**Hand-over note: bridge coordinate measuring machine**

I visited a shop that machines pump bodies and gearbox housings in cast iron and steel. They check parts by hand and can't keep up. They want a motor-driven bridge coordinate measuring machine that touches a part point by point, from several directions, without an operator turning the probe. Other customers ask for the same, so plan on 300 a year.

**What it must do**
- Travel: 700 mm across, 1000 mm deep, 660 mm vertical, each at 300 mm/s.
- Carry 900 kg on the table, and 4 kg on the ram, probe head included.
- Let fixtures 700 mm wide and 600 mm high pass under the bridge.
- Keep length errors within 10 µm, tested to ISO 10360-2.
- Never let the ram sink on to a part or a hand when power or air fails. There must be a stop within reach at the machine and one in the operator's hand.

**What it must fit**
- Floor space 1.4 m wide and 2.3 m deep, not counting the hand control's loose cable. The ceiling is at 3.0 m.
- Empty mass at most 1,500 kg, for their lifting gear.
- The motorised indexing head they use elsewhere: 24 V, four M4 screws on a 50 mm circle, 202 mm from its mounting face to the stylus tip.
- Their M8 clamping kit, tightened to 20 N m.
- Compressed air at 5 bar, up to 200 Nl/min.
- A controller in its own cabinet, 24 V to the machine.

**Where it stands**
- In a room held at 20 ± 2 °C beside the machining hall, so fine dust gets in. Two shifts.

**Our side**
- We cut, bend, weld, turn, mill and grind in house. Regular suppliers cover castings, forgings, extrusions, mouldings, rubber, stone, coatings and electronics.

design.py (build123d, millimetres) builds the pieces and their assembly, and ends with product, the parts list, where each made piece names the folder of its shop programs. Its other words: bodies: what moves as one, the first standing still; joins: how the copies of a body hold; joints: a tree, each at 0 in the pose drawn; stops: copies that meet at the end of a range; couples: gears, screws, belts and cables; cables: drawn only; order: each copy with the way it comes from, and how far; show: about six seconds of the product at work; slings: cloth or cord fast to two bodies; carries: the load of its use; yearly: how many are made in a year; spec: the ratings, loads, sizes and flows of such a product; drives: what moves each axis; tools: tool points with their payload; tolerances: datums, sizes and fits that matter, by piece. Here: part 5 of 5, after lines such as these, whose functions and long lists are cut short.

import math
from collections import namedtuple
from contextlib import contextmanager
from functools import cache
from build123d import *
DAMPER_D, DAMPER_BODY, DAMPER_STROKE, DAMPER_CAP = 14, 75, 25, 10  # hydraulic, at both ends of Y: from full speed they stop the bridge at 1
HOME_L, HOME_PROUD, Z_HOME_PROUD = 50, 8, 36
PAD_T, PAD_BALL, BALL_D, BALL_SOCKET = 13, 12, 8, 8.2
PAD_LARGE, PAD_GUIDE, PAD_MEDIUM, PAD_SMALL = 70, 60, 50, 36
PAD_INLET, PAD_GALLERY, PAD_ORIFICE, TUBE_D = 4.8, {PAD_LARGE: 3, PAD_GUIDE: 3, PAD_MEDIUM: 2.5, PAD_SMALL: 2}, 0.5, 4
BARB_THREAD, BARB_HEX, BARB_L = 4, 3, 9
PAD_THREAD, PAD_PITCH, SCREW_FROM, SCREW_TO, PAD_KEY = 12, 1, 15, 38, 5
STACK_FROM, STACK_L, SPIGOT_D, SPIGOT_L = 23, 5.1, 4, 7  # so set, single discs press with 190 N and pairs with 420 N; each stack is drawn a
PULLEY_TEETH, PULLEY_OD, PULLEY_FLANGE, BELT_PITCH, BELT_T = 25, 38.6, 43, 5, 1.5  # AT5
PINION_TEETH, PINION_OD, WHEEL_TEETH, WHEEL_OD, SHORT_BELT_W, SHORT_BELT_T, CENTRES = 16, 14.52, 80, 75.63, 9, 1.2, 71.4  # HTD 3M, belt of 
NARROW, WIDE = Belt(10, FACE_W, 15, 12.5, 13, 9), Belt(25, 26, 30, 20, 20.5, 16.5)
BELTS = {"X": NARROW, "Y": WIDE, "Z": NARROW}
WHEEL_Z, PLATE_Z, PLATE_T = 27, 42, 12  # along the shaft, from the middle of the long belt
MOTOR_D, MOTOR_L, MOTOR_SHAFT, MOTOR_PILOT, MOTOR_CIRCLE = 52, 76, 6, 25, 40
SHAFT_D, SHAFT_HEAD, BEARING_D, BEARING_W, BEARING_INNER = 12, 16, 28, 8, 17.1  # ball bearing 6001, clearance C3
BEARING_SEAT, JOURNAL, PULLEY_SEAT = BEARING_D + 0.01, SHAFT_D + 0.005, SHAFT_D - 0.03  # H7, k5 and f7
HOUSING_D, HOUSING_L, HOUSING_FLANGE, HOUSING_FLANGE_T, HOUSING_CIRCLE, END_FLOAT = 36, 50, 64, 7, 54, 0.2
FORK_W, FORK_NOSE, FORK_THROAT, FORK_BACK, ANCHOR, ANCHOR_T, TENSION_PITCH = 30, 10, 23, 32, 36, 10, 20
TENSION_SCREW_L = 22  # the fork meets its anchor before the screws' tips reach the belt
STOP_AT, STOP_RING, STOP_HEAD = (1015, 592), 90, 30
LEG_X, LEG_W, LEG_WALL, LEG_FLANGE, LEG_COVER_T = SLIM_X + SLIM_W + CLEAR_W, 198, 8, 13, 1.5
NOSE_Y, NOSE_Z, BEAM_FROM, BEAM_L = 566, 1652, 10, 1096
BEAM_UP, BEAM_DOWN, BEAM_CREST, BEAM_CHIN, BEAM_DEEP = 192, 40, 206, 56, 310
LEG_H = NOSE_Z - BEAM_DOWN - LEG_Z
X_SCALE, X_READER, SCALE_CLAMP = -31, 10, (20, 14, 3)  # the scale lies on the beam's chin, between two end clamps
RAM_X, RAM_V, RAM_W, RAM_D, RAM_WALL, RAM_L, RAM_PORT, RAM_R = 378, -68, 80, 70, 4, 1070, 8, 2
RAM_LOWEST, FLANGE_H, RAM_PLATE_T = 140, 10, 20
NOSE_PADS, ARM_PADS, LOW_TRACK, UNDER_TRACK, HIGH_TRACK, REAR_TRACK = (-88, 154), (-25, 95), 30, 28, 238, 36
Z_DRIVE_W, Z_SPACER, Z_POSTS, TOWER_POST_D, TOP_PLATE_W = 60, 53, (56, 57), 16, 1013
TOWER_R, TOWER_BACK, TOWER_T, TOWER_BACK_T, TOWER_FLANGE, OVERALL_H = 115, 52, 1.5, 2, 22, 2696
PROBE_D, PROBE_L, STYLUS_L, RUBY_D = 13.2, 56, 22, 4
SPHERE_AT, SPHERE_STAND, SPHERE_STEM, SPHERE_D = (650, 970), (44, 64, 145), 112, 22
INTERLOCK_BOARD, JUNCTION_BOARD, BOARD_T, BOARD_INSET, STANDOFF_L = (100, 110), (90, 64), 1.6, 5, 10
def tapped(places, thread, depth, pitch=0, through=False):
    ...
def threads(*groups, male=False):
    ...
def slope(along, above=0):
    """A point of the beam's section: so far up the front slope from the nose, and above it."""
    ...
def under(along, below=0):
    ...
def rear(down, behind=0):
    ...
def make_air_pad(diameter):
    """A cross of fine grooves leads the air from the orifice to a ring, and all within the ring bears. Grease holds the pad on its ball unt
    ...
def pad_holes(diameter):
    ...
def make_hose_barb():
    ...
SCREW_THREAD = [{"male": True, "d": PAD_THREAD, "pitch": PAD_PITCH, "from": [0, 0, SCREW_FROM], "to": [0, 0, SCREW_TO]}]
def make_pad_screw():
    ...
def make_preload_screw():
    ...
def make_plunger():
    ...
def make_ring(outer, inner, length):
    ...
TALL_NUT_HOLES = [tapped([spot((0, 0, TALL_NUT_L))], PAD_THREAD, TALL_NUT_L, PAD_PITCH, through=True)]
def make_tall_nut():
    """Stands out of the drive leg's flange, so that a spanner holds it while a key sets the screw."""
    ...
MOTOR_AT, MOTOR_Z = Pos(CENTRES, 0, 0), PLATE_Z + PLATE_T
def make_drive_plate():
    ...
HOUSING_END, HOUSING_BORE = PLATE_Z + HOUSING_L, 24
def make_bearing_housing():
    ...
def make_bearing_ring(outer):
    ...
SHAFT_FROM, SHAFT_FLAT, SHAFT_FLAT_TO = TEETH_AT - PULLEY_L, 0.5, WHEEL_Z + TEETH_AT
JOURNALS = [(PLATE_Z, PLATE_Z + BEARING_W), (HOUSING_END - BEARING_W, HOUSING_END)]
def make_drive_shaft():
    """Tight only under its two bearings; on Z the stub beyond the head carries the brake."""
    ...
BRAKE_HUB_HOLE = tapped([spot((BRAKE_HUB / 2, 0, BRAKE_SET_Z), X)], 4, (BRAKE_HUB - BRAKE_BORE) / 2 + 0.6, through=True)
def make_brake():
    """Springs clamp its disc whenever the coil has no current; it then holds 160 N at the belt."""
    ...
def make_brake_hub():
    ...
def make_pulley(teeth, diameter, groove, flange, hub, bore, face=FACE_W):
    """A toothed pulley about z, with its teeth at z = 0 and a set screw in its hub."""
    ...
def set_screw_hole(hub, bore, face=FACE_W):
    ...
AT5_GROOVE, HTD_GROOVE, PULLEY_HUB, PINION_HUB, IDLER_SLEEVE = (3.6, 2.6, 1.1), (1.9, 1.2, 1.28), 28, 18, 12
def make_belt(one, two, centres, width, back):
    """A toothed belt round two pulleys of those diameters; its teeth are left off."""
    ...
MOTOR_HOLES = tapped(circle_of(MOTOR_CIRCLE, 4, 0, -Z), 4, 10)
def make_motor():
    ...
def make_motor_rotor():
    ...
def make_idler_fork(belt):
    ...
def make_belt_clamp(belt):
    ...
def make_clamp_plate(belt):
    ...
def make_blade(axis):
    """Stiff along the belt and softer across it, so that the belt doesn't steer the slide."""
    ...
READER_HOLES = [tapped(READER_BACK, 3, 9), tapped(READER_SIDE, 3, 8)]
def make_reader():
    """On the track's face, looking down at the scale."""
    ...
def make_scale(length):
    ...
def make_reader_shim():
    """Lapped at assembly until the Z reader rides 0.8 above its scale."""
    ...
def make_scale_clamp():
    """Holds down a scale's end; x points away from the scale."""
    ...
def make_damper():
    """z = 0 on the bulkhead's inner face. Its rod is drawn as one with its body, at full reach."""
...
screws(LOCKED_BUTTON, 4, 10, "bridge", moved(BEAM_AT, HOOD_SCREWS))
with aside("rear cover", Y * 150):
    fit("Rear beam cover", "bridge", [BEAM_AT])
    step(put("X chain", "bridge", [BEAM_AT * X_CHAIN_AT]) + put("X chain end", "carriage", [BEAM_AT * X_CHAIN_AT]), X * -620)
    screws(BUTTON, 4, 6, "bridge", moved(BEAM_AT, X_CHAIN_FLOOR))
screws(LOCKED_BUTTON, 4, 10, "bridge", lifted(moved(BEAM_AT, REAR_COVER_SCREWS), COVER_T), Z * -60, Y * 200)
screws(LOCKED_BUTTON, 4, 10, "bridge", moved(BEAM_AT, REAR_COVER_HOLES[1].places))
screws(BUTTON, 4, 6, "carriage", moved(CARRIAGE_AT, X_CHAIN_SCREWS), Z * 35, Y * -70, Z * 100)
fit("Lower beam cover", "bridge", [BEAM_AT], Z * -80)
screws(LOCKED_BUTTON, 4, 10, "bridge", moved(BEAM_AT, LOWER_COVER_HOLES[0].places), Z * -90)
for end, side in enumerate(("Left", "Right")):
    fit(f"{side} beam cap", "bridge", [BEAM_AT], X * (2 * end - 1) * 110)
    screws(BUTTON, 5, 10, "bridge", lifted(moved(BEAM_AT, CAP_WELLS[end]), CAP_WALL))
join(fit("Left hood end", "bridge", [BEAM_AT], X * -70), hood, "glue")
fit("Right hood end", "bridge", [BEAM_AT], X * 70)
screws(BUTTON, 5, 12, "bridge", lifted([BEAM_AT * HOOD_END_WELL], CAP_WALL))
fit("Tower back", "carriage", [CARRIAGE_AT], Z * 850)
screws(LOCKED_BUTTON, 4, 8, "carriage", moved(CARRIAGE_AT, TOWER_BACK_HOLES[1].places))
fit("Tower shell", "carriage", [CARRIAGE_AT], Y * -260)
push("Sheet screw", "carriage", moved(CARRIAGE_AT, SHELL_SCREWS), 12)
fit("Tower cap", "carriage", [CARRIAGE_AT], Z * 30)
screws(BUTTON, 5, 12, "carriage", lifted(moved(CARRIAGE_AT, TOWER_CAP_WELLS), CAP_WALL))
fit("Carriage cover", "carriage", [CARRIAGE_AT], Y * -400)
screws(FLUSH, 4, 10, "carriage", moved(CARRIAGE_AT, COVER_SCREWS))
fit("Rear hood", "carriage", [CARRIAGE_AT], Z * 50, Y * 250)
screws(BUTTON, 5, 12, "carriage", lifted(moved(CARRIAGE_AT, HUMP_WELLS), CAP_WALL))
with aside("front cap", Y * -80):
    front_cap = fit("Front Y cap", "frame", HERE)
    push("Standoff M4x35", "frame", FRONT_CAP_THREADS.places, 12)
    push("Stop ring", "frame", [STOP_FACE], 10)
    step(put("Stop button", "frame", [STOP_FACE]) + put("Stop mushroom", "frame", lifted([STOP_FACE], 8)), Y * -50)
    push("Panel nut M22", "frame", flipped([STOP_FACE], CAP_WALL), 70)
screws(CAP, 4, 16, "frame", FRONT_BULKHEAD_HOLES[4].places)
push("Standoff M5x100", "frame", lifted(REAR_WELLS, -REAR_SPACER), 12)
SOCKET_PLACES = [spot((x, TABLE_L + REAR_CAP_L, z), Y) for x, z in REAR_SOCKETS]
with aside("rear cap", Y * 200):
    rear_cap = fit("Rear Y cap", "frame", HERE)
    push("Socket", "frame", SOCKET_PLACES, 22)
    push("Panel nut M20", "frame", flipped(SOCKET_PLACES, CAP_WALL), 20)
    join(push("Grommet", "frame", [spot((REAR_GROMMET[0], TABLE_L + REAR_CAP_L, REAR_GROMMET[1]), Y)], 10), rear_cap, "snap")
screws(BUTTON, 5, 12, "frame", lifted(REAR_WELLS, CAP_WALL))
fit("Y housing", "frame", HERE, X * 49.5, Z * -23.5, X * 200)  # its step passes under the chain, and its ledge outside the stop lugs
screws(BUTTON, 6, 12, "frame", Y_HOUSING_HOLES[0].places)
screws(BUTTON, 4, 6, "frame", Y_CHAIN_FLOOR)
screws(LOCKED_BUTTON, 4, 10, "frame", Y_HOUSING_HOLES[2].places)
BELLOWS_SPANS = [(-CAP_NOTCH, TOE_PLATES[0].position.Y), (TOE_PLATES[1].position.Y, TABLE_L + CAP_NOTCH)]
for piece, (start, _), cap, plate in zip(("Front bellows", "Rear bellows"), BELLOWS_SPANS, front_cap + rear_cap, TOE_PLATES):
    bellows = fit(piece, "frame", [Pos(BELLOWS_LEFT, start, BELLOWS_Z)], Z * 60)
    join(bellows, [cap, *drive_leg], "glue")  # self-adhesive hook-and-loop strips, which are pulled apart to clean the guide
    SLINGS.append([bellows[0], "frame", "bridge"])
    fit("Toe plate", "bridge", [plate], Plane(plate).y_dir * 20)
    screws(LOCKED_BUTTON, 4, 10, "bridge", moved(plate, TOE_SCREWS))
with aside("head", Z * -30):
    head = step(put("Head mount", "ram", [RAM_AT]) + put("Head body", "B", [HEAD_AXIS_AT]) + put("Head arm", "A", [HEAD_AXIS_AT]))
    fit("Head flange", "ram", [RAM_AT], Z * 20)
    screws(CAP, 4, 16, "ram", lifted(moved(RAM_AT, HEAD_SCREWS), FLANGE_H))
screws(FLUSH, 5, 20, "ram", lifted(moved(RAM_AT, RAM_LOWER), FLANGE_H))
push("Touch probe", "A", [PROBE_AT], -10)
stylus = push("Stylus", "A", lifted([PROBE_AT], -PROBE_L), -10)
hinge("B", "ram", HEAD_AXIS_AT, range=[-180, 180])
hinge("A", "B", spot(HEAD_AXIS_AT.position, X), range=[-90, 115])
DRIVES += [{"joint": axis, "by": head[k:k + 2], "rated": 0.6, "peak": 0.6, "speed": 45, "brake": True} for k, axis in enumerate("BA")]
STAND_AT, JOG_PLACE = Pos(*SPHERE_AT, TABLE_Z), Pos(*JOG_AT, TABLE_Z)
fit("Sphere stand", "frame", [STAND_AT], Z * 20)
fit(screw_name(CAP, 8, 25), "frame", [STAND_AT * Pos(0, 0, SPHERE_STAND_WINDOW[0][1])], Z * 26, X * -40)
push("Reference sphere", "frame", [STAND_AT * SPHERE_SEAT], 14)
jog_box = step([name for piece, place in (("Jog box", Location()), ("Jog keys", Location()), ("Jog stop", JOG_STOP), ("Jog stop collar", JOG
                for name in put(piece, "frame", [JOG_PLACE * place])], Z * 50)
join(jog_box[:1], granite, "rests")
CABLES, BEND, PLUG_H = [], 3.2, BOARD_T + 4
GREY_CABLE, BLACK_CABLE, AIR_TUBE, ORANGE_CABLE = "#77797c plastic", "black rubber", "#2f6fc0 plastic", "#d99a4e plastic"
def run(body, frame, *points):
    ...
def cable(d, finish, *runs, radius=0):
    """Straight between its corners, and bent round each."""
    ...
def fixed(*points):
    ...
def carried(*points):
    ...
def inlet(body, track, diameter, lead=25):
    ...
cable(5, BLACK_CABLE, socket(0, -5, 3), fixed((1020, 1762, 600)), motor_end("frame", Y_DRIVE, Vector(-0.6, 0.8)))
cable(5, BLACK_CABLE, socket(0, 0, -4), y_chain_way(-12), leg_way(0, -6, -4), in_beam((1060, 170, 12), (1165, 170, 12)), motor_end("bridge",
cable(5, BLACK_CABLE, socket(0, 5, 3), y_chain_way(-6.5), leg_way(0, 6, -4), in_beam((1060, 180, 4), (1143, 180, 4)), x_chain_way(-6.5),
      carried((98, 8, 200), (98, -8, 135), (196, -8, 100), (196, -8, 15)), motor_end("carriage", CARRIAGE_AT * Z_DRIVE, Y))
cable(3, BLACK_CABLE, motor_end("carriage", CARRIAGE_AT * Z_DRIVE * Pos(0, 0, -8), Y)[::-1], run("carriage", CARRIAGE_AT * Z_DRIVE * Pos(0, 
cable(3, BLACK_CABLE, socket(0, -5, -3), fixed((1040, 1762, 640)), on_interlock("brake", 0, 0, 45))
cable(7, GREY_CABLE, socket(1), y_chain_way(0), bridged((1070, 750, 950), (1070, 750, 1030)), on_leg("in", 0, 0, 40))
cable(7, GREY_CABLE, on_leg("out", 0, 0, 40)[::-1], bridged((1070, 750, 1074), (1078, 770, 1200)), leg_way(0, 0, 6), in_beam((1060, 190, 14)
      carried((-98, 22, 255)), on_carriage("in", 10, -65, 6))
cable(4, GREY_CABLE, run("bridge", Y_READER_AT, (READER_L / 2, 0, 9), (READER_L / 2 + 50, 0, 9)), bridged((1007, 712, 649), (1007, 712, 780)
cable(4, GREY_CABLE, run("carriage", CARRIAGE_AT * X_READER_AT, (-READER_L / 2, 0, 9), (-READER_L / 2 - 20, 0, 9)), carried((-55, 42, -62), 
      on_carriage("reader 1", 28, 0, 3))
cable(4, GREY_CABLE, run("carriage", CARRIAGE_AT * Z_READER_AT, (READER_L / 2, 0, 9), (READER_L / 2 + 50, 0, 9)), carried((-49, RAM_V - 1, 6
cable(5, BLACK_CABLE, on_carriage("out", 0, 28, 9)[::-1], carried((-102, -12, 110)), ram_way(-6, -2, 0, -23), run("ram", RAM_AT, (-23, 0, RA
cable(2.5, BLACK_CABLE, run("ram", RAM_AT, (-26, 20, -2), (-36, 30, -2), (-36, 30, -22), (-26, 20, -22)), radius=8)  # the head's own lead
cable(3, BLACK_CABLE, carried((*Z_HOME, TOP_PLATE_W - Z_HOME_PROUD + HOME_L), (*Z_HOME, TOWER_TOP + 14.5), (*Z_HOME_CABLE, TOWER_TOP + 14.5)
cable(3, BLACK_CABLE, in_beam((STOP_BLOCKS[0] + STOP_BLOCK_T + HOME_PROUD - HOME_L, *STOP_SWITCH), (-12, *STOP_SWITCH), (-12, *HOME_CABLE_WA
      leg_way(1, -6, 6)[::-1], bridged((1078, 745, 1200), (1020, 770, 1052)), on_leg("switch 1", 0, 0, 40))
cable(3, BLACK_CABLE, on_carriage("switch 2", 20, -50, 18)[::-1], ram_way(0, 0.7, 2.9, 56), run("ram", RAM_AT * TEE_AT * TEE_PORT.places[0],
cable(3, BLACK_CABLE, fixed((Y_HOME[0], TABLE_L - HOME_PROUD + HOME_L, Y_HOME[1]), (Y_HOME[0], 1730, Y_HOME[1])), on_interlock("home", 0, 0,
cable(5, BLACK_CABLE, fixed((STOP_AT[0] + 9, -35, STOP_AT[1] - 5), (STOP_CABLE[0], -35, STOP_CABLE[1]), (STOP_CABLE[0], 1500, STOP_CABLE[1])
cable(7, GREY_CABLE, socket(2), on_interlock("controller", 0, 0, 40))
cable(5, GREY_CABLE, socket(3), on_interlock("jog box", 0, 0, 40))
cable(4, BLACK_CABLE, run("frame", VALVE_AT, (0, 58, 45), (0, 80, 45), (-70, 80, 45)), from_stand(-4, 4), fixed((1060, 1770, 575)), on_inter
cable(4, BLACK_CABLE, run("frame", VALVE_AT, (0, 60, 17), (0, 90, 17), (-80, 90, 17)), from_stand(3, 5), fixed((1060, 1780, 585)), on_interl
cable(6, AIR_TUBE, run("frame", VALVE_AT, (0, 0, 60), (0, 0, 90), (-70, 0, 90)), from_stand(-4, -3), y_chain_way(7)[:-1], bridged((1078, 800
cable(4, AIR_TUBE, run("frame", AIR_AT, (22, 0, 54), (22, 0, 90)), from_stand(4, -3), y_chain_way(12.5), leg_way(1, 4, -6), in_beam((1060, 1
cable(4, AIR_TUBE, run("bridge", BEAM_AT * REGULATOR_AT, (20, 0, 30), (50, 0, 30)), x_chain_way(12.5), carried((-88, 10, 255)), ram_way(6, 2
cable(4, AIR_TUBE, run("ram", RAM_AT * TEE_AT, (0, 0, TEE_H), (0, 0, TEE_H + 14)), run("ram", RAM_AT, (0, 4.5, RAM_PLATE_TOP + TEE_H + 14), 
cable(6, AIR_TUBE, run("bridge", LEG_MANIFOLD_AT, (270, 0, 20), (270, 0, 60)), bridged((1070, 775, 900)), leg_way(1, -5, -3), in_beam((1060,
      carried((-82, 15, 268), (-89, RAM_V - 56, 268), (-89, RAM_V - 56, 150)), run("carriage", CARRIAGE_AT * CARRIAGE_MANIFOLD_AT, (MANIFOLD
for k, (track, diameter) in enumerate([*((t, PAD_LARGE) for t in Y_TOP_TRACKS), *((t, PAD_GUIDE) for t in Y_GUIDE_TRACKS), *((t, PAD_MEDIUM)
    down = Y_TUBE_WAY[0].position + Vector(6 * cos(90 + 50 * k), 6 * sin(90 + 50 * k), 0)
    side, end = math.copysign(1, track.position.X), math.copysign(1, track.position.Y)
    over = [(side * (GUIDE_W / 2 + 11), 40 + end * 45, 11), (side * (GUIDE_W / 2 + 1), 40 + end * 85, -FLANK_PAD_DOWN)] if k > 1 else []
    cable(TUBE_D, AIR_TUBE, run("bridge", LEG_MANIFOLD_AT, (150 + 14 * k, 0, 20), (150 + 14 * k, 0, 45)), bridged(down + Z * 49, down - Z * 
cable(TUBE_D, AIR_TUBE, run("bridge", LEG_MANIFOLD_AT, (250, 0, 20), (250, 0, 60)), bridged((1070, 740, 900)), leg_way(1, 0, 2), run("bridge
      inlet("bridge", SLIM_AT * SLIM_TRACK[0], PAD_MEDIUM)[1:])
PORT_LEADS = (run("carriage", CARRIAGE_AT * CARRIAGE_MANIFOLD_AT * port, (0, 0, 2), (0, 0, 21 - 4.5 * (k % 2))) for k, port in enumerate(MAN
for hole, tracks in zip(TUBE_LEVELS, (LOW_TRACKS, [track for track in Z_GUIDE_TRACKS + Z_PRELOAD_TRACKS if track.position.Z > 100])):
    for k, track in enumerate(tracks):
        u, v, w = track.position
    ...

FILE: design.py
for k, track in enumerate(X_HIGH_TRACKS + X_REAR_TRACKS):
    u, v, level = CREST_TUBE_WAY.position.X + math.copysign(3, track.position.X), CREST_TUBE_WAY.position.Y + 8 * (k // 2) - 4, 103 + 4.5 * k
    points = [(-108, -85, level), (-84, -40, level), (-84, 5, level + 25), (5 * k - 38, 50, 175), (5 * k - 38, 100, 240), (u, 150, 250), (u, v, 250), (u, v, BEAM_UP + 9)] + [(u, *rear(4, 8))] * (k > 1)
    cable(TUBE_D, AIR_TUBE, next(PORT_LEADS), carried(*points), inlet("carriage", CARRIAGE_AT * track, *((PAD_SMALL, 32) if k < 2 else (PAD_MEDIUM,))))

# The jog box's cable hangs over the table's front edge, beside the Y cap, and lies in loops on the floor on its way to the fourth socket.
JOG_LOOPS = [(859, -45, 705), (866, -55, 480), (860, -40, 250), (780, 30, 40), (623, 35, 12), (520, 95, 4), (512, 260, 4), (760, 295, 4), (870, 160, 4), (862, 0, 4), (740, -190, 4), (560, -195, 4),
             (490, -50, 4), (580, 45, 4), (800, 50, 13), (890, 170, 13), (1150, 180, 4), (1330, 215, 4), (1520, 200, 4), (1500, 420, 4), (1250, 480, 4), (1250, 1920, 4), (949, 1920, 300), (949, 1920, 525)]
cable(8, ORANGE_CABLE, run("frame", JOG_PLACE * JOG_SLEEVE, (0, 0, 0), (0, 0, JOG_SLEEVE_L + 5)), fixed(*JOG_LOOPS), run("frame", SOCKET_PLACES[3], (0, 0, 2)), radius=400)

# ================================================================ the product
LIGHT, DARK, SKIRT_GREY, TRACK_GREY, HEAD_GREY, HARD_COAT = "#c9cbcb paint", "#585c64 paint", "#4c525e paint", "#a4a7ab anodised aluminium", "#8e9196 paint", "#4b4b48 anodised aluminium"
LIGHT_PLASTIC, DARK_PLASTIC, BLACK, BELT_WHITE, BARE = "#c4c6c9 plastic", "#585c64 plastic", "#19191b plastic", "#dcd8c8 plastic", "aluminium"
STEEL, SHEET_STEEL, TURNING_STEEL = "mild steel S235", "steel DC01", "free-cutting steel 11SMnPb30"
ALLOY, PROFILE_ALLOY, SHEET_ALLOY, CAST_ALLOY = "aluminium 6061-T6", "aluminium 6063-T6", "aluminium 5052-H32", "aluminium A356"
MOTOR = "DC servo motor 52 x 76 with tachometer, 24 V 80 W, 0.25 Nm"
IDLER, WIDE_IDLER = (f"toothed idler pulley AT5-{belt.width}, 25 teeth, on ball bearings" for belt in (NARROW, WIDE))
BRAKE = "spring-applied holding brake 64 x 20, 3.2 Nm, 24 V 10 W, bore 10"
MARKS = "steel on a shear-soft backing, 20 um pitch, with a reference mark and two limit marks"
BALANCE = "low-friction air cylinder, glass bore 18, stroke 680, with graphite piston on a wire"
AIR_SET = "air service unit: shut-off valve, two filters, regulator and gauge"
HEAD = "motorised indexing probe head, two-axis actuator, 24 V"
JOG_BOX = "jog box with joystick and two-channel emergency stop"
STOP_BUTTON_NAME = "emergency stop button 22, two NC contacts, 24 V 6 A"


def made(folder, material, finish, **more):
    return {"folder": folder, "material": material, "finish": finish, **more}


def bought(name, material, finish, grams, **more):
    return {"bought": name, "material": material, "finish": finish, "grams": grams, **more}


def standoff(d, length, stud):
    grams = round(0.87 * FLATS[d] ** 2 * length * 0.0078, 1)
    return bought(f"hex standoff M{d} x {length}, male and female", "steel", "zinc steel", grams, threads=standoff_threads(d, length, stud))


PIECES = {
    "Stand post": made("stand_post", STEEL, DARK),
    "Stand short rail": made("stand_short_rail", STEEL, DARK),
    "Stand long rail": made("stand_long_rail", STEEL, DARK),
    "Stand cross rail": made("stand_cross_rail", STEEL, DARK),
    "Post plate": made("post_plate", STEEL, DARK, threads=threads(*POST_PLATE_HOLES)),
    "Side skirt": made("side_skirt", SHEET_STEEL, SKIRT_GREY),
    "Lapped skirt": made("lapped_skirt", SHEET_STEEL, SKIRT_GREY),
    "Front skirt": made("front_skirt", SHEET_STEEL, SKIRT_GREY),
    "Rear skirt": made("rear_skirt", SHEET_STEEL, SKIRT_GREY),
    "Skirt corner": made("skirt_corner", ALLOY, BARE),
    "Table insert": made("table_insert", "stainless steel 303", "stainless steel"),
    "Front bulkhead": made("front_bulkhead", ALLOY, BARE, threads=threads(*FRONT_BULKHEAD_HOLES)),
    "Rear bulkhead": made("rear_bulkhead", ALLOY, BARE, threads=threads(*REAR_BULKHEAD_HOLES)),
    "Y housing": made("y_housing", SHEET_STEEL, LIGHT),
    "Cover block": made("cover_block", ALLOY, BARE),
    "Front Y cap": made("front_y_cap", "ABS", DARK_PLASTIC),
    "Rear Y cap": made("rear_y_cap", "ABS", DARK_PLASTIC),
    "Interlock board": made("interlock_board", "FR4", "green plastic"),
    "Junction board": made("junction_board", "FR4", "green plastic"),
    "Large air pad": made("large_air_pad", ALLOY, HARD_COAT, threads=threads(*pad_holes(PAD_LARGE))),

    "Medium air pad": made("medium_air_pad", ALLOY, HARD_COAT, threads=threads(*pad_holes(PAD_MEDIUM))),
    "Small air pad": made("small_air_pad", ALLOY, HARD_COAT, threads=threads(*pad_holes(PAD_SMALL))),
    "Pad screw": made("pad_screw", TURNING_STEEL, "blackened steel", threads=SCREW_THREAD),
    "Preload screw": made("preload_screw", TURNING_STEEL, "blackened steel", threads=SCREW_THREAD),
    "Plunger": made("plunger", TURNING_STEEL, "blackened steel"),
    "Drive plate": made("drive_plate", ALLOY, BARE),
    "Bearing housing": made("bearing_housing", ALLOY, BARE),
    "Drive shaft": made("drive_shaft", "alloy steel 42CrMo4", "blackened steel"),
    "Idler fork": made("idler_fork", ALLOY, BARE),
    "Belt clamp": made("belt_clamp", ALLOY, BARE),
    "Clamp plate": made("clamp_plate", ALLOY, BARE),
    "Coupling blade": made("coupling_blade", "stainless steel 304", "stainless steel"),
    "Ram blade": made("ram_blade", "stainless steel 304", "stainless steel"),
    "Saddle": made("saddle", ALLOY, BARE, threads=threads(SADDLE_HOLES[0])),
    "Toe plate": made("toe_plate", SHEET_ALLOY, DARK),
    "Drive leg": made("drive_leg", CAST_ALLOY, LIGHT),
    "Leg cover": made("leg_cover", SHEET_ALLOY, LIGHT),
    "Slim leg": made("slim_leg", PROFILE_ALLOY, LIGHT),
    "Slim leg foot": made("slim_leg_foot", ALLOY, BARE, threads=threads(SLIM_FOOT_HOLES[0])),
    "Slim leg head": made("slim_leg_head", ALLOY, LIGHT),
    "Beam": made("beam", ALLOY, TRACK_GREY),
    "Left end plate": made("left_end_plate", ALLOY, DARK),
    "Right end plate": made("right_end_plate", ALLOY, DARK),
    "Left beam cap": made("left_beam_cap", "ABS", DARK_PLASTIC),
    "Right beam cap": made("right_beam_cap", "ABS", DARK_PLASTIC),
    "Lower beam cover": made("lower_beam_cover", SHEET_ALLOY, LIGHT),
    "Rear beam cover": made("rear_beam_cover", SHEET_ALLOY, LIGHT),
    "Belt hood": made("belt_hood", PROFILE_ALLOY, LIGHT),
    "Belt rail": made("belt_rail", PROFILE_ALLOY, LIGHT),
    "Left hood end": made("left_hood_end", "ABS", LIGHT_PLASTIC),
    "Right hood end": made("right_hood_end", "ABS", LIGHT_PLASTIC),
    "Hood block": made("hood_block", ALLOY, BARE),
    "Stop block": made("stop_block", ALLOY, BARE, threads=threads(*STOP_BLOCK_HOLES)),
    "Carriage": made("carriage", CAST_ALLOY, BARE, threads=threads(CARRIAGE_HOLES[0])),
    "Reader arm": made("reader_arm", ALLOY, BARE),
    "Chain bracket": made("chain_bracket", SHEET_ALLOY, BARE),
    "Ram guard": made("ram_guard", SHEET_ALLOY, BARE),
    "Tower post": made("tower_post", ALLOY, BARE),
    "Tower top plate": made("tower_top_plate", ALLOY, BARE, threads=threads(*TOP_PLATE_HOLES)),
    "Tower shell": made("tower_shell", SHEET_ALLOY, LIGHT),
    "Tower back": made("tower_back", SHEET_ALLOY, LIGHT),
    "Tower cap": made("tower_cap", "ABS", LIGHT_PLASTIC),
    "Carriage cover": made("carriage_cover", "ABS", LIGHT_PLASTIC),
    "Rear hood": made("rear_hood", "ABS", DARK_PLASTIC),
    "Ram": made("ram", ALLOY, TRACK_GREY),
    "Ram top plate": made("ram_top_plate", ALLOY, BARE),
    "Head flange": made("head_flange", ALLOY, "#1c1c1e anodised aluminium"),
    "Sphere stand": made("sphere_stand", ALLOY, TRACK_GREY),
    "Wide idler fork": made("wide_idler_fork", ALLOY, BARE),
    "Wide belt clamp": made("wide_belt_clamp", ALLOY, BARE),
    "Wide clamp plate": made("wide_clamp_plate", ALLOY, BARE),
    "Saddle blade": made("saddle_blade", "stainless steel 304", "stainless steel"),
    "Stop lug": made("stop_lug", ALLOY, BARE),
    "Tall lock nut": made("tall_lock_nut", TURNING_STEEL, "blackened steel", threads=threads(*TALL_NUT_HOLES)),
    "Bellows ledge": made("bellows_ledge", PROFILE_ALLOY, BARE),
    "Hood bridge": made("hood_bridge", ALLOY, BARE),
    "Reader shim": made("reader_shim", "stainless steel 304", "stainless steel"),
    "Guide air pad": made("guide_air_pad", ALLOY, HARD_COAT, threads=threads(*pad_holes(PAD_GUIDE))),
    "Granite table": bought("lapped granite surface plate with guideway, 1650 x 1080 x 200, DIN 876", "granite", "#232426 paint", 955000, threads=threads(*GRANITE_THREADS)),
    "Levelling foot": bought("levelling foot M20 x 100, base 60", "steel", "blackened steel", 750, threads=stud_thread(20, 38, 138)),
    "Isolator": bought("elastomer machine mount 120 x 35 with M20 stud, 15 kN", "rubber", "black rubber", 1100, threads=stud_thread(20, 0, -25)),
    "Front bellows": bought("way cover bellows 220 wide, 1120 open, 46 closed, coated fabric", "fabric", BLACK, 220),
    "Rear bellows": bought("way cover bellows 220 wide, 1120 open, 46 closed, coated fabric, rear", "fabric", BLACK, 220),
    "Y chain": bought("energy chain 36 x 18, R38, end brackets with threaded steel inserts", "PA6", BLACK, 200, threads=threads(chain_threads(*Y_CHAIN)[0])),
    "Y chain end": bought("energy chain 36 x 18, R38, end brackets with threaded steel inserts", "PA6", BLACK, 5, threads=threads(chain_threads(*Y_CHAIN)[1])),
    "X chain": bought("energy chain 36 x 18, R100, end brackets with threaded steel inserts", "PA6", BLACK, 200, threads=threads(chain_threads(*X_CHAIN)[0])),
    "X chain end": bought("energy chain 36 x 18, R100, end brackets with threaded steel inserts", "PA6", BLACK, 5, threads=threads(chain_threads(*X_CHAIN)[1])),
    "Motor": bought(MOTOR, "steel", "black paint", 520, threads=threads(MOTOR_HOLES)),
    "Motor rotor": bought(MOTOR, "steel", "steel", 230),
    "Motor pinion": bought("timing pulley HTD 3M-09, 16 teeth, bore 6", "aluminium", BARE, 10, threads=threads(set_screw_hole(PINION_HUB, MOTOR_SHAFT))),
    "Reduction wheel": bought("timing pulley HTD 3M-09, 80 teeth, bore 12", "aluminium", BARE, 135, threads=threads(set_screw_hole(PULLEY_HUB, SHAFT_D))),
    "Drive pulley": bought("timing pulley AT5-10, 25 teeth, bore 12", "aluminium", BARE, 50, threads=threads(set_screw_hole(PULLEY_HUB, SHAFT_D))),
    "Wide drive pulley": bought("timing pulley AT5-25, 25 teeth, bore 12", "aluminium", BARE, 90, threads=threads(set_screw_hole(PULLEY_HUB, SHAFT_D, WIDE.face))),
    "Idler pulley": bought(IDLER, "aluminium", BARE, 45),
    "Idler sleeve": bought(IDLER, "steel", "steel", 10),
    "Wide idler pulley": bought(WIDE_IDLER, "aluminium", BARE, 85),
    "Wide idler sleeve": bought(WIDE_IDLER, "steel", "steel", 20),
    "Brake": bought(BRAKE, "steel", "black paint", 380),
    "Brake hub": bought(BRAKE, "steel", "steel", 85, threads=threads(BRAKE_HUB_HOLE)),
    "Reduction belt": bought("timing belt HTD 300-3M-09", "rubber", "black rubber", 7),
    "Y belt": bought("endless timing belt AT5-25, steel cords, 3460 long", "TPU", BELT_WHITE, 290),
    "X belt": bought("endless timing belt AT5-10, steel cords, 2305 long", "TPU", BELT_WHITE, 78),
    "Z belt": bought("endless timing belt AT5-10, steel cords, 1960 long", "TPU", BELT_WHITE, 66),
    "Bearing outer ring": {"bought": "BEARING 6001"},
    "Bearing inner ring": {"bought": "BEARING 6001"},
    "Bearing spacer": bought("spacer sleeve 16 x 12.1 x 34", "steel", "steel", 23),
    "Shim ring": bought("shim ring 12 x 16 x 1", "steel", "steel", 0.7),
    "Disc springs": bought("11 disc springs DIN 2093 A 8 (8 x 4.2 x 0.4) in series, 6.6 free", "spring steel", "blackened steel", 1.3),
    "Paired disc springs": bought("6 nested pairs of disc springs DIN 2093 A 8 (8 x 4.2 x 0.4) in series, 6 free", "spring steel", "blackened steel", 1.4),
    "Hose barb": bought("hose barb M5 for 4 tube, with sealant on its thread", "brass", "nickel", 1.4, threads=stud_thread(5, 0, -BARB_THREAD)),
    "Blanking plug": bought("snap-in blanking plug 50 for a wall of 4", "LDPE", LIGHT_PLASTIC, 5),
    "Scale reader": bought("optical encoder readhead, 0.1 um, 5 V, with reference and limit outputs", "aluminium", "black paint", 25, threads=threads(*READER_HOLES)),
    "Y scale": bought(f"self-adhesive tape scale 8 x {Y_SCALE_L}, {MARKS}", "steel", "gold", 13),
    "X scale": bought(f"self-adhesive tape scale 8 x {X_SCALE_L}, {MARKS}", "steel", "gold", 10),
    "Z scale": bought(f"self-adhesive tape scale 8 x {Z_SCALE_L}, {MARKS}", "steel", "steel", 9),
    "Scale clamp": bought("bonded end clamp for tape scale", "aluminium", "black paint", 2),
    "Buffer": bought("rubber buffer 20 x 20 with M6 stud", "rubber", "black rubber", 12, threads=stud_thread(6, 0, -8)),
    "Damper": bought("hydraulic shock absorber M14 x 1.5, stroke 25, 20 J, for 120 kg at 0.3 m/s", "steel", "blackened steel", 90, threads=stud_thread(DAMPER_D, -ANCHOR_T, DAMPER_BODY, 1.5)),
    "Home switch": bought("diffuse photoelectric sensor M8 x 1, range 55, PNP, 24 V", "stainless steel", "stainless steel", 20, threads=stud_thread(8, 0, -HOME_L, 1)),
    "Balance cylinder": bought(BALANCE, "glass", "clear", 260, threads=stud_thread(16, 0, RAM_PLATE_T, 1)),
    "Balance piston": bought(BALANCE, "steel", "steel", 25, threads=stud_thread(5, 0, ANCHOR_T + 7)),
    "Balance regulator": bought("precision air regulator 0.1 to 4 bar, relieving", "aluminium", BARE, 180, threads=threads(REGULATOR_HOLES)),
    "Balance tee": bought("push-in tee for 4 tube, with M5 stud and M8 x 1 gauge port", "brass", "nickel", 40, threads=threads(TEE_PORT) + stud_thread(5, 0, -8)),
    "Air unit": bought(AIR_SET, "aluminium", BARE, 900, threads=threads(AIR_UNIT_HOLES, AIR_OUTLET)),
    "Filter bowl": bought(AIR_SET, "PC", "clear", 60),
    "Gauge": bought(AIR_SET, "steel", "black paint", 70),
    "Solenoid valve": bought("3/2 solenoid valve, 24 V 3 W", "aluminium", "black paint", 200, threads=threads(SWITCH_PORT) + stud_thread(12, 0, -8, 1.5)),
    "Pressure switch": bought("pressure switch 1 to 10 bar, 24 V 2 A", "brass", "brass", 60, threads=stud_thread(8, 0, -7, 1)),
    "Leg manifold": bought("air distributor rail with push-in ports for 4 and 6 tube", "aluminium", BARE, 330, threads=threads(LEG_MANIFOLD_HOLES)),
    "Carriage manifold": bought("air distributor block with 18 push-in ports for 4 tube and one for 6", "aluminium", BARE, 150),
    "Head mount": bought(HEAD, "aluminium", HEAD_GREY, 250, threads=threads(HEAD_THREADS)),
    "Head body": bought(HEAD, "aluminium", HEAD_GREY, 420),
    "Head arm": bought(HEAD, "aluminium", HEAD_GREY, 130, threads=threads(PROBE_SOCKET)),
    "Touch probe": bought("touch-trigger probe 13.2, M8", "steel", "#2a2a2c paint", 22, threads=threads(STYLUS_SOCKET) + stud_thread(8, 0, 5)),
    "Stylus": bought("stylus M2 x 20, ruby ball 4", "steel", "steel", 1, threads=stud_thread(2, 0, 3)),
    "Reference sphere": bought("reference sphere 22 on M8 stem", "steel", "steel", 180, threads=stud_thread(8, 0, -10)),
    "Jog box": bought(JOG_BOX, "ABS", "#2b2c2e plastic", 600),
    "Jog keys": bought(JOG_BOX, "PC", "#6a6d70 plastic", 10),
    "Jog stop": bought(JOG_BOX, "PC", "#c8642a plastic", 25),
    "Jog stop collar": bought(JOG_BOX, "PC", "#d9a521 plastic", 5),
    "Jog cable sleeve": bought(JOG_BOX, "PVC", LIGHT_PLASTIC, 4),
    "Stop button": bought(STOP_BUTTON_NAME, "PA6", BLACK, 40, threads=stud_thread(22, 0, -16, 1.5)),
    "Stop mushroom": bought(STOP_BUTTON_NAME, "PC", "#9c3a1e plastic", 12),
    "Stop ring": bought("emergency stop legend plate 90", "PVC", "#d9a521 plastic", 8),
    "Socket": bought("circular panel socket M20, keyed, up to 37 poles", "zinc", "nickel", 35, threads=stud_thread(SOCKET_D, 0, -18, 1.5)),
    "Grommet": bought("rubber grommet 25", "rubber", "black rubber", 4),
    "Cable clip": bought("rubber-lined P-clip DIN 3016-1, 9 x 9", "steel", "zinc steel", 4),
    "Panel nut M20": bought("panel nut M20 x 1.5", "brass", "nickel", 6, threads=threads(tapped([Pos(0, 0, 4)], 20, 4, 1.5))),
    "Panel nut M22": bought("panel nut M22 x 1.5", "PA6", BLACK, 2, threads=threads(tapped([Pos(0, 0, 5)], 22, 5, 1.5))),
    "Spacer": bought("spacer sleeve 12 x 6.4 x 53", "aluminium", BARE, 12),
    "Rubber mount": bought("rubber mount 10 x 15, M4 male and female", "rubber", "black rubber", 4, threads=standoff_threads(4, 15, 10)),
    "Sheet screw": bought("tapping screw ISO 7049 ST3.5 x 9.5", "steel", "zinc steel", 1, threads=stud_thread(3.5, 0, -9.5, -1.3)),
    "Standoff M3x10": standoff(3, 10, 6),
    "Standoff M3x20": standoff(3, 20, 6),
    "Standoff M4x35": standoff(4, 35, 8),
    "Standoff M4x45": standoff(4, 45, 6),
    "Standoff M4x55": standoff(4, 55, 8),
    "Standoff M5x85": standoff(5, 85, 8),
    "Standoff M5x100": standoff(5, 100, 8),
    "Standoff M6x45": standoff(6, 45, 10),
    "Lock nut M12x1": {"bought": "ISO4035 M12x1"},
    "Lock nut M8x1": {"bought": "ISO4035 M8x1"},
    "Lock nut M14x1.5": {"bought": "ISO4035 M14x1.5"},
    "Dowel": {"bought": "ISO2338 8x20"},
    "Nut M20": {"bought": "ISO4032 M20"},
    "Nut M5": {"bought": "ISO4032 M5"},
    **STANDARD,
}

BALL = (STAND_AT * SPHERE_SEAT * Pos(0, 0, SPHERE_STEM)).position - TIP.position  # from the stylus tip to the reference sphere
TOUCH, TILTED = (SPHERE_D + RUBY_D) / 2 + 0.3, (HEAD_AXIS_AT.position - TIP.position).length
SHOW = [{"move": {"X": BALL.X, "Y": BALL.Y, "Z": BALL.Z + 90}, "seconds": 1.8}, {"move": {"Z": BALL.Z + TOUCH}, "seconds": 0.6},
        {"move": {"Z": BALL.Z + 60}, "seconds": 0.4}, {"move": {"A": -90, "B": -90}, "seconds": 2},
        {"move": {"X": BALL.X + TILTED + TOUCH + 5, "Z": BALL.Z + 20}, "seconds": 0.8}, {"move": {"Z": BALL.Z - TILTED}, "seconds": 0.7},
        {"move": {"X": BALL.X + TILTED + TOUCH}, "seconds": 0.3},
        {"move": {"Z": 280}, "seconds": 1.6}, {"move": {"X": -180, "Y": -150, "A": 0, "B": 0}, "seconds": 2.2}, {"move": {"X": 0, "Y": 0, "Z": 0}, "seconds": 1}]


def drawing(datums, *features):
    return {"general": "ISO 2768-mK", "datums": [numbers(point) for point in datums], "features": [{"at": numbers(at), **limits} for at, limits in features]}


# The tracks are lapped straight to 0.003 in 300, and the pads flat to 0.001; the controller's error map takes out what is left
TRACK, BEAM_MIDDLE, RAM_MIDDLE = {"place": 0.03, "ra": 0.2}, BEAM_FROM + BEAM_L / 2, FLANGE_H + RAM_L / 2
TOLERANCES = {
    "Drive shaft": drawing([(SHAFT_HEAD / 2 - 1, 0, HOUSING_END), (JOURNAL / 2, 0, sum(JOURNALS[1]) / 2)], *[((JOURNAL / 2, 0, sum(span) / 2), {"size": "js5", "ra": 0.4}) for span in JOURNALS]),
    "Bearing housing": drawing([(HOUSING_D / 2 + 2, 0, MOTOR_Z), (HOUSING_D / 2, 0, MOTOR_Z - 3)], *[((0, 0, sum(span) / 2), {"size": "JS7", "ra": 0.8}) for span in JOURNALS]),
    "Beam": drawing([(BEAM_MIDDLE, 150, -BEAM_DOWN), (BEAM_MIDDLE, BEAM_CHIN, X_SCALE)],
                    *[((BEAM_MIDDLE, *point), TRACK) for point in (slope(LOW_TRACK), under(UNDER_TRACK), rear(REAR_TRACK))]),
    "Ram": drawing([(0, RAM_D / 2, RAM_MIDDLE), (RAM_W / 2, 0, RAM_MIDDLE)], *[((u, v, RAM_MIDDLE), {**TRACK, "place": 0.01}) for u, v in ((0, -RAM_D / 2), (-RAM_W / 2, 0))]),
    "Drive leg": drawing([(LEG_W / 2, 0, 0)], ((LEG_W / 2, 20, LEG_H), {"place": 0.1, "ra": 1.6})),
    **{name: drawing([(diameter / 4, 0, PAD_T)], ((diameter / 4, 0, 0), {**TRACK, "place": 0.1})) for diameter, name in PAD_NAMES.items()},
    "together": [["Saddle", "Drive leg"], ["Drive leg", "Beam"], ["Slim leg head", "Beam"]],  # the dowel holes are reamed once the bridge has been squared
}


def copies(piece, shape):
    return [place * shape for place in PLACES[piece]]


if __name__ == "__main__":
    assembly = Compound(children=[
        *copies("Stand post", make_stand_post()),  # Stand post
        *copies("Stand short rail", make_stand_rail("short")),  # Stand short rail
        *copies("Stand long rail", make_stand_rail("long")),  # Stand long rail
        *copies("Stand cross rail", make_stand_rail("cross")),  # Stand cross rail
        *copies("Post plate", make_post_plate()),  # Post plate
        *copies("Side skirt", make_side_skirt(False)),  # Side skirt
        *copies("Lapped skirt", make_side_skirt(True)),  # Lapped skirt
        *copies("Front skirt", make_end_skirt(False)),  # Front skirt
        *copies("Rear skirt", make_end_skirt(True)),  # Rear skirt
        *copies("Skirt corner", make_skirt_corner()),  # Skirt corner
        *copies("Table insert", make_table_insert()),  # Table insert
        *copies("Front bulkhead", make_front_bulkhead()),  # Front bulkhead
        *copies("Rear bulkhead", make_rear_bulkhead()),  # Rear bulkhead
        *copies("Y housing", make_y_housing()),  # Y housing
        *copies("Cover block", make_cover_block()),  # Cover block
        *copies("Front Y cap", make_front_cap()),  # Front Y cap
        *copies("Rear Y cap", make_rear_cap()),  # Rear Y cap
        *copies("Interlock board", make_board(INTERLOCK_BOARD)),  # Interlock board
        *copies("Junction board", make_board(JUNCTION_BOARD)),  # Junction board
        *copies("Large air pad", make_air_pad(PAD_LARGE)),  # Large air pad
        *copies("Medium air pad", make_air_pad(PAD_MEDIUM)),  # Medium air pad
        *copies("Small air pad", make_air_pad(PAD_SMALL)),  # Small air pad
        *copies("Pad screw", make_pad_screw()),  # Pad screw
        *copies("Preload screw", make_preload_screw()),  # Preload screw
        *copies("Plunger", make_plunger()),  # Plunger
        *copies("Drive plate", make_drive_plate()),  # Drive plate
        *copies("Bearing housing", make_bearing_housing()),  # Bearing housing
        *copies("Drive shaft", make_drive_shaft()),  # Drive shaft
        *copies("Idler fork", make_idler_fork(NARROW)),  # Idler fork
        *copies("Belt clamp", make_belt_clamp(NARROW)),  # Belt clamp
        *copies("Clamp plate", make_clamp_plate(NARROW)),  # Clamp plate
        *copies("Coupling blade", make_blade("X")),  # Coupling blade
        *copies("Ram blade", make_blade("Z")),  # Ram blade
        *copies("Saddle", make_saddle()),  # Saddle
        *copies("Toe plate", make_toe_plate()),  # Toe plate
        *copies("Drive leg", make_drive_leg()),  # Drive leg
        *copies("Leg cover", make_leg_cover()),  # Leg cover
        *copies("Slim leg", make_slim_leg()),  # Slim leg
        *copies("Slim leg foot", make_slim_foot()),  # Slim leg foot
        *copies("Slim leg head", make_slim_head()),  # Slim leg head
        *copies("Beam", make_beam()),  # Beam
        *copies("Left end plate", make_end_plate(0)),  # Left end plate
        *copies("Right end plate", make_end_plate(1)),  # Right end plate
        *copies("Left beam cap", make_beam_cap(0)),  # Left beam cap
        *copies("Right beam cap", make_beam_cap(1)),  # Right beam cap
        *copies("Lower beam cover", make_lower_cover()),  # Lower beam cover
        *copies("Rear beam cover", make_rear_cover()),  # Rear beam cover
        *copies("Belt hood", make_belt_hood()),  # Belt hood
        *copies("Belt rail", make_belt_rail()),  # Belt rail
        *copies("Left hood end", make_hood_end(0)),  # Left hood end
        *copies("Right hood end", make_hood_end(1)),  # Right hood end
        *copies("Hood block", make_hood_block()),  # Hood block

        *copies("Stop block", make_stop_block()),  # Stop block
        *copies("Carriage", make_carriage()),  # Carriage
        *copies("Reader arm", make_reader_arm()),  # Reader arm
        *copies("Chain bracket", make_chain_bracket()),  # Chain bracket
        *copies("Ram guard", make_ram_guard()),  # Ram guard
        *copies("Tower post", make_tower_post()),  # Tower post
        *copies("Tower top plate", make_top_plate()),  # Tower top plate
        *copies("Tower shell", make_tower_shell()),  # Tower shell
        *copies("Tower back", make_tower_back()),  # Tower back
        *copies("Tower cap", make_tower_cap()),  # Tower cap
        *copies("Carriage cover", make_carriage_cover()),  # Carriage cover
        *copies("Rear hood", make_rear_hood()),  # Rear hood
        *copies("Ram", make_ram()),  # Ram
        *copies("Ram top plate", make_ram_plate()),  # Ram top plate
        *copies("Head flange", make_head_flange()),  # Head flange
        *copies("Sphere stand", make_sphere_stand()),  # Sphere stand
        *copies("Wide idler fork", make_idler_fork(WIDE)),  # Wide idler fork
        *copies("Wide belt clamp", make_belt_clamp(WIDE)),  # Wide belt clamp
        *copies("Wide clamp plate", make_clamp_plate(WIDE)),  # Wide clamp plate
        *copies("Saddle blade", make_blade("Y")),  # Saddle blade
        *copies("Stop lug", make_stop_lug()),  # Stop lug
        *copies("Tall lock nut", make_tall_nut()),  # Tall lock nut
        *copies("Bellows ledge", make_bellows_ledge()),  # Bellows ledge
        *copies("Hood bridge", make_hood_bridge()),  # Hood bridge
        *copies("Reader shim", make_reader_shim()),  # Reader shim
        *copies("Guide air pad", make_air_pad(PAD_GUIDE)),  # Guide air pad
        *copies("Granite table", make_granite()),  # Granite table
        *copies("Levelling foot", make_levelling_foot()),  # Levelling foot
        *copies("Isolator", make_isolator()),  # Isolator
        *copies("Front bellows", make_bellows(BELLOWS_SPANS[0][1] - BELLOWS_SPANS[0][0])),  # Front bellows
        *copies("Rear bellows", make_bellows(BELLOWS_SPANS[1][1] - BELLOWS_SPANS[1][0])),  # Rear bellows
        *copies("Y chain", make_chain(*Y_CHAIN)),  # Y chain
        *copies("Y chain end", make_chain_end(*Y_CHAIN)),  # Y chain end
        *copies("X chain", make_chain(*X_CHAIN)),  # X chain
        *copies("X chain end", make_chain_end(*X_CHAIN)),  # X chain end
        *copies("Motor", make_motor()),  # Motor
        *copies("Motor rotor", make_motor_rotor()),  # Motor rotor
        *copies("Motor pinion", make_pulley(PINION_TEETH, PINION_OD, HTD_GROOVE, PINION_HUB, PINION_HUB, MOTOR_SHAFT)),  # Motor pinion
        *copies("Reduction wheel", make_pulley(WHEEL_TEETH, WHEEL_OD, HTD_GROOVE, 0, PULLEY_HUB, SHAFT_D)),  # Reduction wheel
        *copies("Drive pulley", make_pulley(PULLEY_TEETH, PULLEY_OD, AT5_GROOVE, PULLEY_FLANGE, PULLEY_HUB, SHAFT_D)),  # Drive pulley
        *copies("Idler pulley", make_pulley(PULLEY_TEETH, PULLEY_OD, AT5_GROOVE, PULLEY_FLANGE, 0, IDLER_SLEEVE + 0.06)),  # Idler pulley
        *copies("Idler sleeve", make_ring(IDLER_SLEEVE, 5.1, NARROW.fork_gap)),  # Idler sleeve
        *copies("Wide drive pulley", make_pulley(PULLEY_TEETH, PULLEY_OD, AT5_GROOVE, PULLEY_FLANGE, PULLEY_HUB, SHAFT_D, WIDE.face)),  # Wide drive pulley
        *copies("Wide idler pulley", make_pulley(PULLEY_TEETH, PULLEY_OD, AT5_GROOVE, PULLEY_FLANGE, 0, IDLER_SLEEVE + 0.06, WIDE.face)),  # Wide idler pulley
        *copies("Wide idler sleeve", make_ring(IDLER_SLEEVE, 5.1, WIDE.fork_gap)),  # Wide idler sleeve
        *copies("Brake", make_brake()),  # Brake
        *copies("Brake hub", make_brake_hub()),  # Brake hub
        *copies("Reduction belt", make_belt(WHEEL_OD, PINION_OD, CENTRES, SHORT_BELT_W, SHORT_BELT_T)),  # Reduction belt
        *copies("Y belt", make_belt(PULLEY_OD, PULLEY_OD, (Y_DRIVE.position - Y_IDLER.position).length, BELTS["Y"].width, BELT_T)),  # Y belt
        *copies("X belt", make_belt(PULLEY_OD, PULLEY_OD, (X_DRIVE.position - X_IDLER.position).length, BELTS["X"].width, BELT_T)),  # X belt
        *copies("Z belt", make_belt(PULLEY_OD, PULLEY_OD, (Z_DRIVE.position - Z_IDLER.position).length, BELTS["Z"].width, BELT_T)),  # Z belt
        *copies("Bearing outer ring", make_bearing_ring(True)),  # Bearing outer ring
        *copies("Bearing inner ring", make_bearing_ring(False)),  # Bearing inner ring
        *copies("Bearing spacer", make_ring(SHAFT_HEAD, SHAFT_D + 0.1, JOURNALS[1][0] - JOURNALS[0][1])),  # Bearing spacer
        *copies("Shim ring", make_ring(SHAFT_HEAD, SHAFT_D + 0.1, PLATE_Z - SHAFT_FLAT_TO)),  # Shim ring
        *copies("Disc springs", make_ring(8, 4.2, STACK_L)),  # Disc springs
        *copies("Paired disc springs", make_ring(8, 4.2, STACK_L)),  # Paired disc springs
        *copies("Hose barb", make_hose_barb()),  # Hose barb
        *copies("Blanking plug", make_blanking_plug()),  # Blanking plug
        *copies("Scale reader", make_reader()),  # Scale reader
        *copies("Y scale", make_scale(Y_SCALE_L)),  # Y scale
        *copies("X scale", make_scale(X_SCALE_L)),  # X scale
        *copies("Z scale", make_scale(Z_SCALE_L)),  # Z scale
        *copies("Scale clamp", make_scale_clamp()),  # Scale clamp
        *copies("Buffer", make_buffer()),  # Buffer
        *copies("Damper", make_damper()),  # Damper
        *copies("Home switch", make_home_switch()),  # Home switch
        *copies("Balance cylinder", make_balance_cylinder()),  # Balance cylinder
        *copies("Balance piston", make_balance_piston()),  # Balance piston
        *copies("Balance regulator", make_regulator()),  # Balance regulator
        *copies("Balance tee", make_balance_tee()),  # Balance tee
        *copies("Air unit", make_air_unit()),  # Air unit
        *copies("Filter bowl", make_filter_bowl()),  # Filter bowl
        *copies("Gauge", make_gauge()),  # Gauge
        *copies("Solenoid valve", make_solenoid_valve()),  # Solenoid valve
        *copies("Pressure switch", make_pressure_switch()),  # Pressure switch
        *copies("Leg manifold", make_manifold(-15, LEG_MANIFOLD_L + 15, LEG_MANIFOLD_HOLES)),  # Leg manifold
        *copies("Carriage manifold", make_carriage_manifold()),  # Carriage manifold
        *copies("Head mount", make_head_mount()),  # Head mount
        *copies("Head body", make_head_body()),  # Head body
        *copies("Head arm", make_head_arm()),  # Head arm
        *copies("Touch probe", make_touch_probe()),  # Touch probe
        *copies("Stylus", make_stylus()),  # Stylus
        *copies("Reference sphere", make_reference_sphere()),  # Reference sphere
        *copies("Jog box", make_jog_case()),  # Jog box
        *copies("Jog keys", make_jog_keys()),  # Jog keys
        *copies("Jog stop", make_mushroom(38, 28, 3 * JOG_COLLAR_H)),  # Jog stop
        *copies("Jog stop collar", make_ring(38, 28.2, JOG_COLLAR_H - 1)),  # Jog stop collar
        *copies("Jog cable sleeve", make_jog_sleeve()),  # Jog cable sleeve
        *copies("Stop button", make_stop_body()),  # Stop button
        *copies("Stop mushroom", make_mushroom(STOP_HEAD, 20, 12)),  # Stop mushroom
        *copies("Stop ring", make_ring(STOP_RING, 22.3, 1)),  # Stop ring
        *copies("Socket", make_socket()),  # Socket
        *copies("Grommet", make_grommet()),  # Grommet
        *copies("Cable clip", make_cable_clip()),  # Cable clip
        *copies("Panel nut M20", make_nut(20, 4, 24)),  # Panel nut M20
        *copies("Panel nut M22", make_nut(22, 5)),  # Panel nut M22
        *copies("Spacer", make_ring(12, 6.4, Z_SPACER)),  # Spacer
        *copies("Rubber mount", make_standoff(4, 15, 10, 10)),  # Rubber mount
        *copies("Sheet screw", make_screw("TAPPING", 3.5, 9.5)),  # Sheet screw
        *copies("Standoff M3x10", make_standoff(3, 10, 6)),  # Standoff M3x10

        *copies("Standoff M3x20", make_standoff(3, 20, 6)),  # Standoff M3x20
        *copies("Standoff M4x35", make_standoff(4, 35, 8)),  # Standoff M4x35
        *copies("Standoff M4x45", make_standoff(4, 45, 6)),  # Standoff M4x45
        *copies("Standoff M4x55", make_standoff(4, 55, 8)),  # Standoff M4x55
        *copies("Standoff M5x85", make_standoff(5, 85, 8)),  # Standoff M5x85
        *copies("Standoff M5x100", make_standoff(5, 100, 8)),  # Standoff M5x100
        *copies("Standoff M6x45", make_standoff(6, 45, 10)),  # Standoff M6x45
        *copies("Lock nut M12x1", make_nut(PAD_THREAD, 6)),  # Lock nut M12x1
        *copies("Lock nut M8x1", make_nut(8, 4)),  # Lock nut M8x1
        *copies("Lock nut M14x1.5", make_nut(DAMPER_D, 7)),  # Lock nut M14x1.5
        *copies("Dowel", make_dowel()),  # Dowel
        *copies("Nut M20", make_nut(20, 18)),  # Nut M20
        *copies("Nut M5", make_nut(5, 4.7)),  # Nut M5
        *copies("Button screw M4x6", make_screw("ISO7380", 4, 6)),  # Button screw M4x6
        *copies("Button screw M4x8, thread lock", make_screw("ISO7380", 4, 8)),  # Button screw M4x8, thread lock
        *copies("Button screw M4x10", make_screw("ISO7380", 4, 10)),  # Button screw M4x10
        *copies("Button screw M4x10, thread lock", make_screw("ISO7380", 4, 10)),  # Button screw M4x10, thread lock
        *copies("Button screw M4x12, thread lock", make_screw("ISO7380", 4, 12)),  # Button screw M4x12, thread lock
        *copies("Button screw M4x16", make_screw("ISO7380", 4, 16)),  # Button screw M4x16
        *copies("Button screw M4x25, thread lock", make_screw("ISO7380", 4, 25)),  # Button screw M4x25, thread lock
        *copies("Button screw M5x10", make_screw("ISO7380", 5, 10)),  # Button screw M5x10
        *copies("Button screw M5x12", make_screw("ISO7380", 5, 12)),  # Button screw M5x12
        *copies("Button screw M6x10", make_screw("ISO7380", 6, 10)),  # Button screw M6x10
        *copies("Button screw M6x12", make_screw("ISO7380", 6, 12)),  # Button screw M6x12
        *copies("Countersunk screw M4x10", make_screw("ISO10642", 4, 10)),  # Countersunk screw M4x10
        *copies("Countersunk screw M5x16", make_screw("ISO10642", 5, 16)),  # Countersunk screw M5x16
        *copies("Countersunk screw M5x20", make_screw("ISO10642", 5, 20)),  # Countersunk screw M5x20
        *copies("Countersunk screw M6x20", make_screw("ISO10642", 6, 20)),  # Countersunk screw M6x20
        *copies("Countersunk screw M8x30", make_screw("ISO10642", 8, 30)),  # Countersunk screw M8x30
        *copies("Screw M3x6", make_screw("ISO4762", 3, 6)),  # Screw M3x6
        *copies("Screw M3x12", make_screw("ISO4762", 3, 12)),  # Screw M3x12
        *copies("Screw M3x16", make_screw("ISO4762", 3, 16)),  # Screw M3x16
        *copies("Screw M3x20", make_screw("ISO4762", 3, 20)),  # Screw M3x20
        *copies("Screw M4x12", make_screw("ISO4762", 4, 12)),  # Screw M4x12
        *copies("Screw M4x16", make_screw("ISO4762", 4, 16)),  # Screw M4x16
        *copies("Screw M4x16, thread lock", make_screw("ISO4762", 4, 16)),  # Screw M4x16, thread lock
        *copies("Screw M4x20", make_screw("ISO4762", 4, 20)),  # Screw M4x20
        *copies("Screw M4x30", make_screw("ISO4762", 4, 30)),  # Screw M4x30
        *copies("Screw M5x10, thread lock", make_screw("ISO4762", 5, 10)),  # Screw M5x10, thread lock
        *copies("Screw M5x22", make_screw("ISO4762", 5, TENSION_SCREW_L)),  # Screw M5x22
        *copies("Screw M5x25", make_screw("ISO4762", 5, 25)),  # Screw M5x25
        *copies("Screw M5x35", make_screw("ISO4762", 5, 35)),  # Screw M5x35
        *copies("Screw M5x40", make_screw("ISO4762", 5, 40)),  # Screw M5x40
        *copies("Screw M6x20", make_screw("ISO4762", 6, 20)),  # Screw M6x20
        *copies("Screw M6x80", make_screw("ISO4762", 6, 80)),  # Screw M6x80
        *copies("Screw M8x20", make_screw("ISO4762", 8, 20)),  # Screw M8x20
        *copies("Screw M8x25", make_screw("ISO4762", 8, 25)),  # Screw M8x25
        *copies("Set screw M4x6, thread lock", make_screw("ISO4026", 4, 6)),  # Set screw M4x6, thread lock
        *copies("Set screw M4x8, thread lock", make_screw("ISO4026", 4, 8)),  # Set screw M4x8, thread lock
        *copies("Set screw M5x16", make_screw("ISO4026", 5, 16)),  # Set screw M5x16
        *copies("Set screw M6x25", make_screw("ISO4026", 6, 25)),  # Set screw M6x25
    ])

product = {
    "name": "Bridge coordinate measuring machine 07.10.07", "yearly": 300,
    "pieces": PIECES, "bodies": BODIES, "joins": JOINS, "joints": sorted(JOINTS, key=lambda joint: "YXZBA".find(joint["name"]) % 6),
    "stops": STOPS, "couples": COUPLES, "slings": SLINGS, "drives": DRIVES, "cables": CABLES, "order": ORDER, "show": SHOW,
    "tools": [{"on": "Head flange-1", "at": numbers(RAM_AT.position), "payload_kg": 4}],
    "carries": [{"on": granite, "newtons": 8830}],
    "tolerances": TOLERANCES,
    "spec": {"size": [1250, 1910, OVERALL_H], "grams": 1257000, "volts": 24},
}
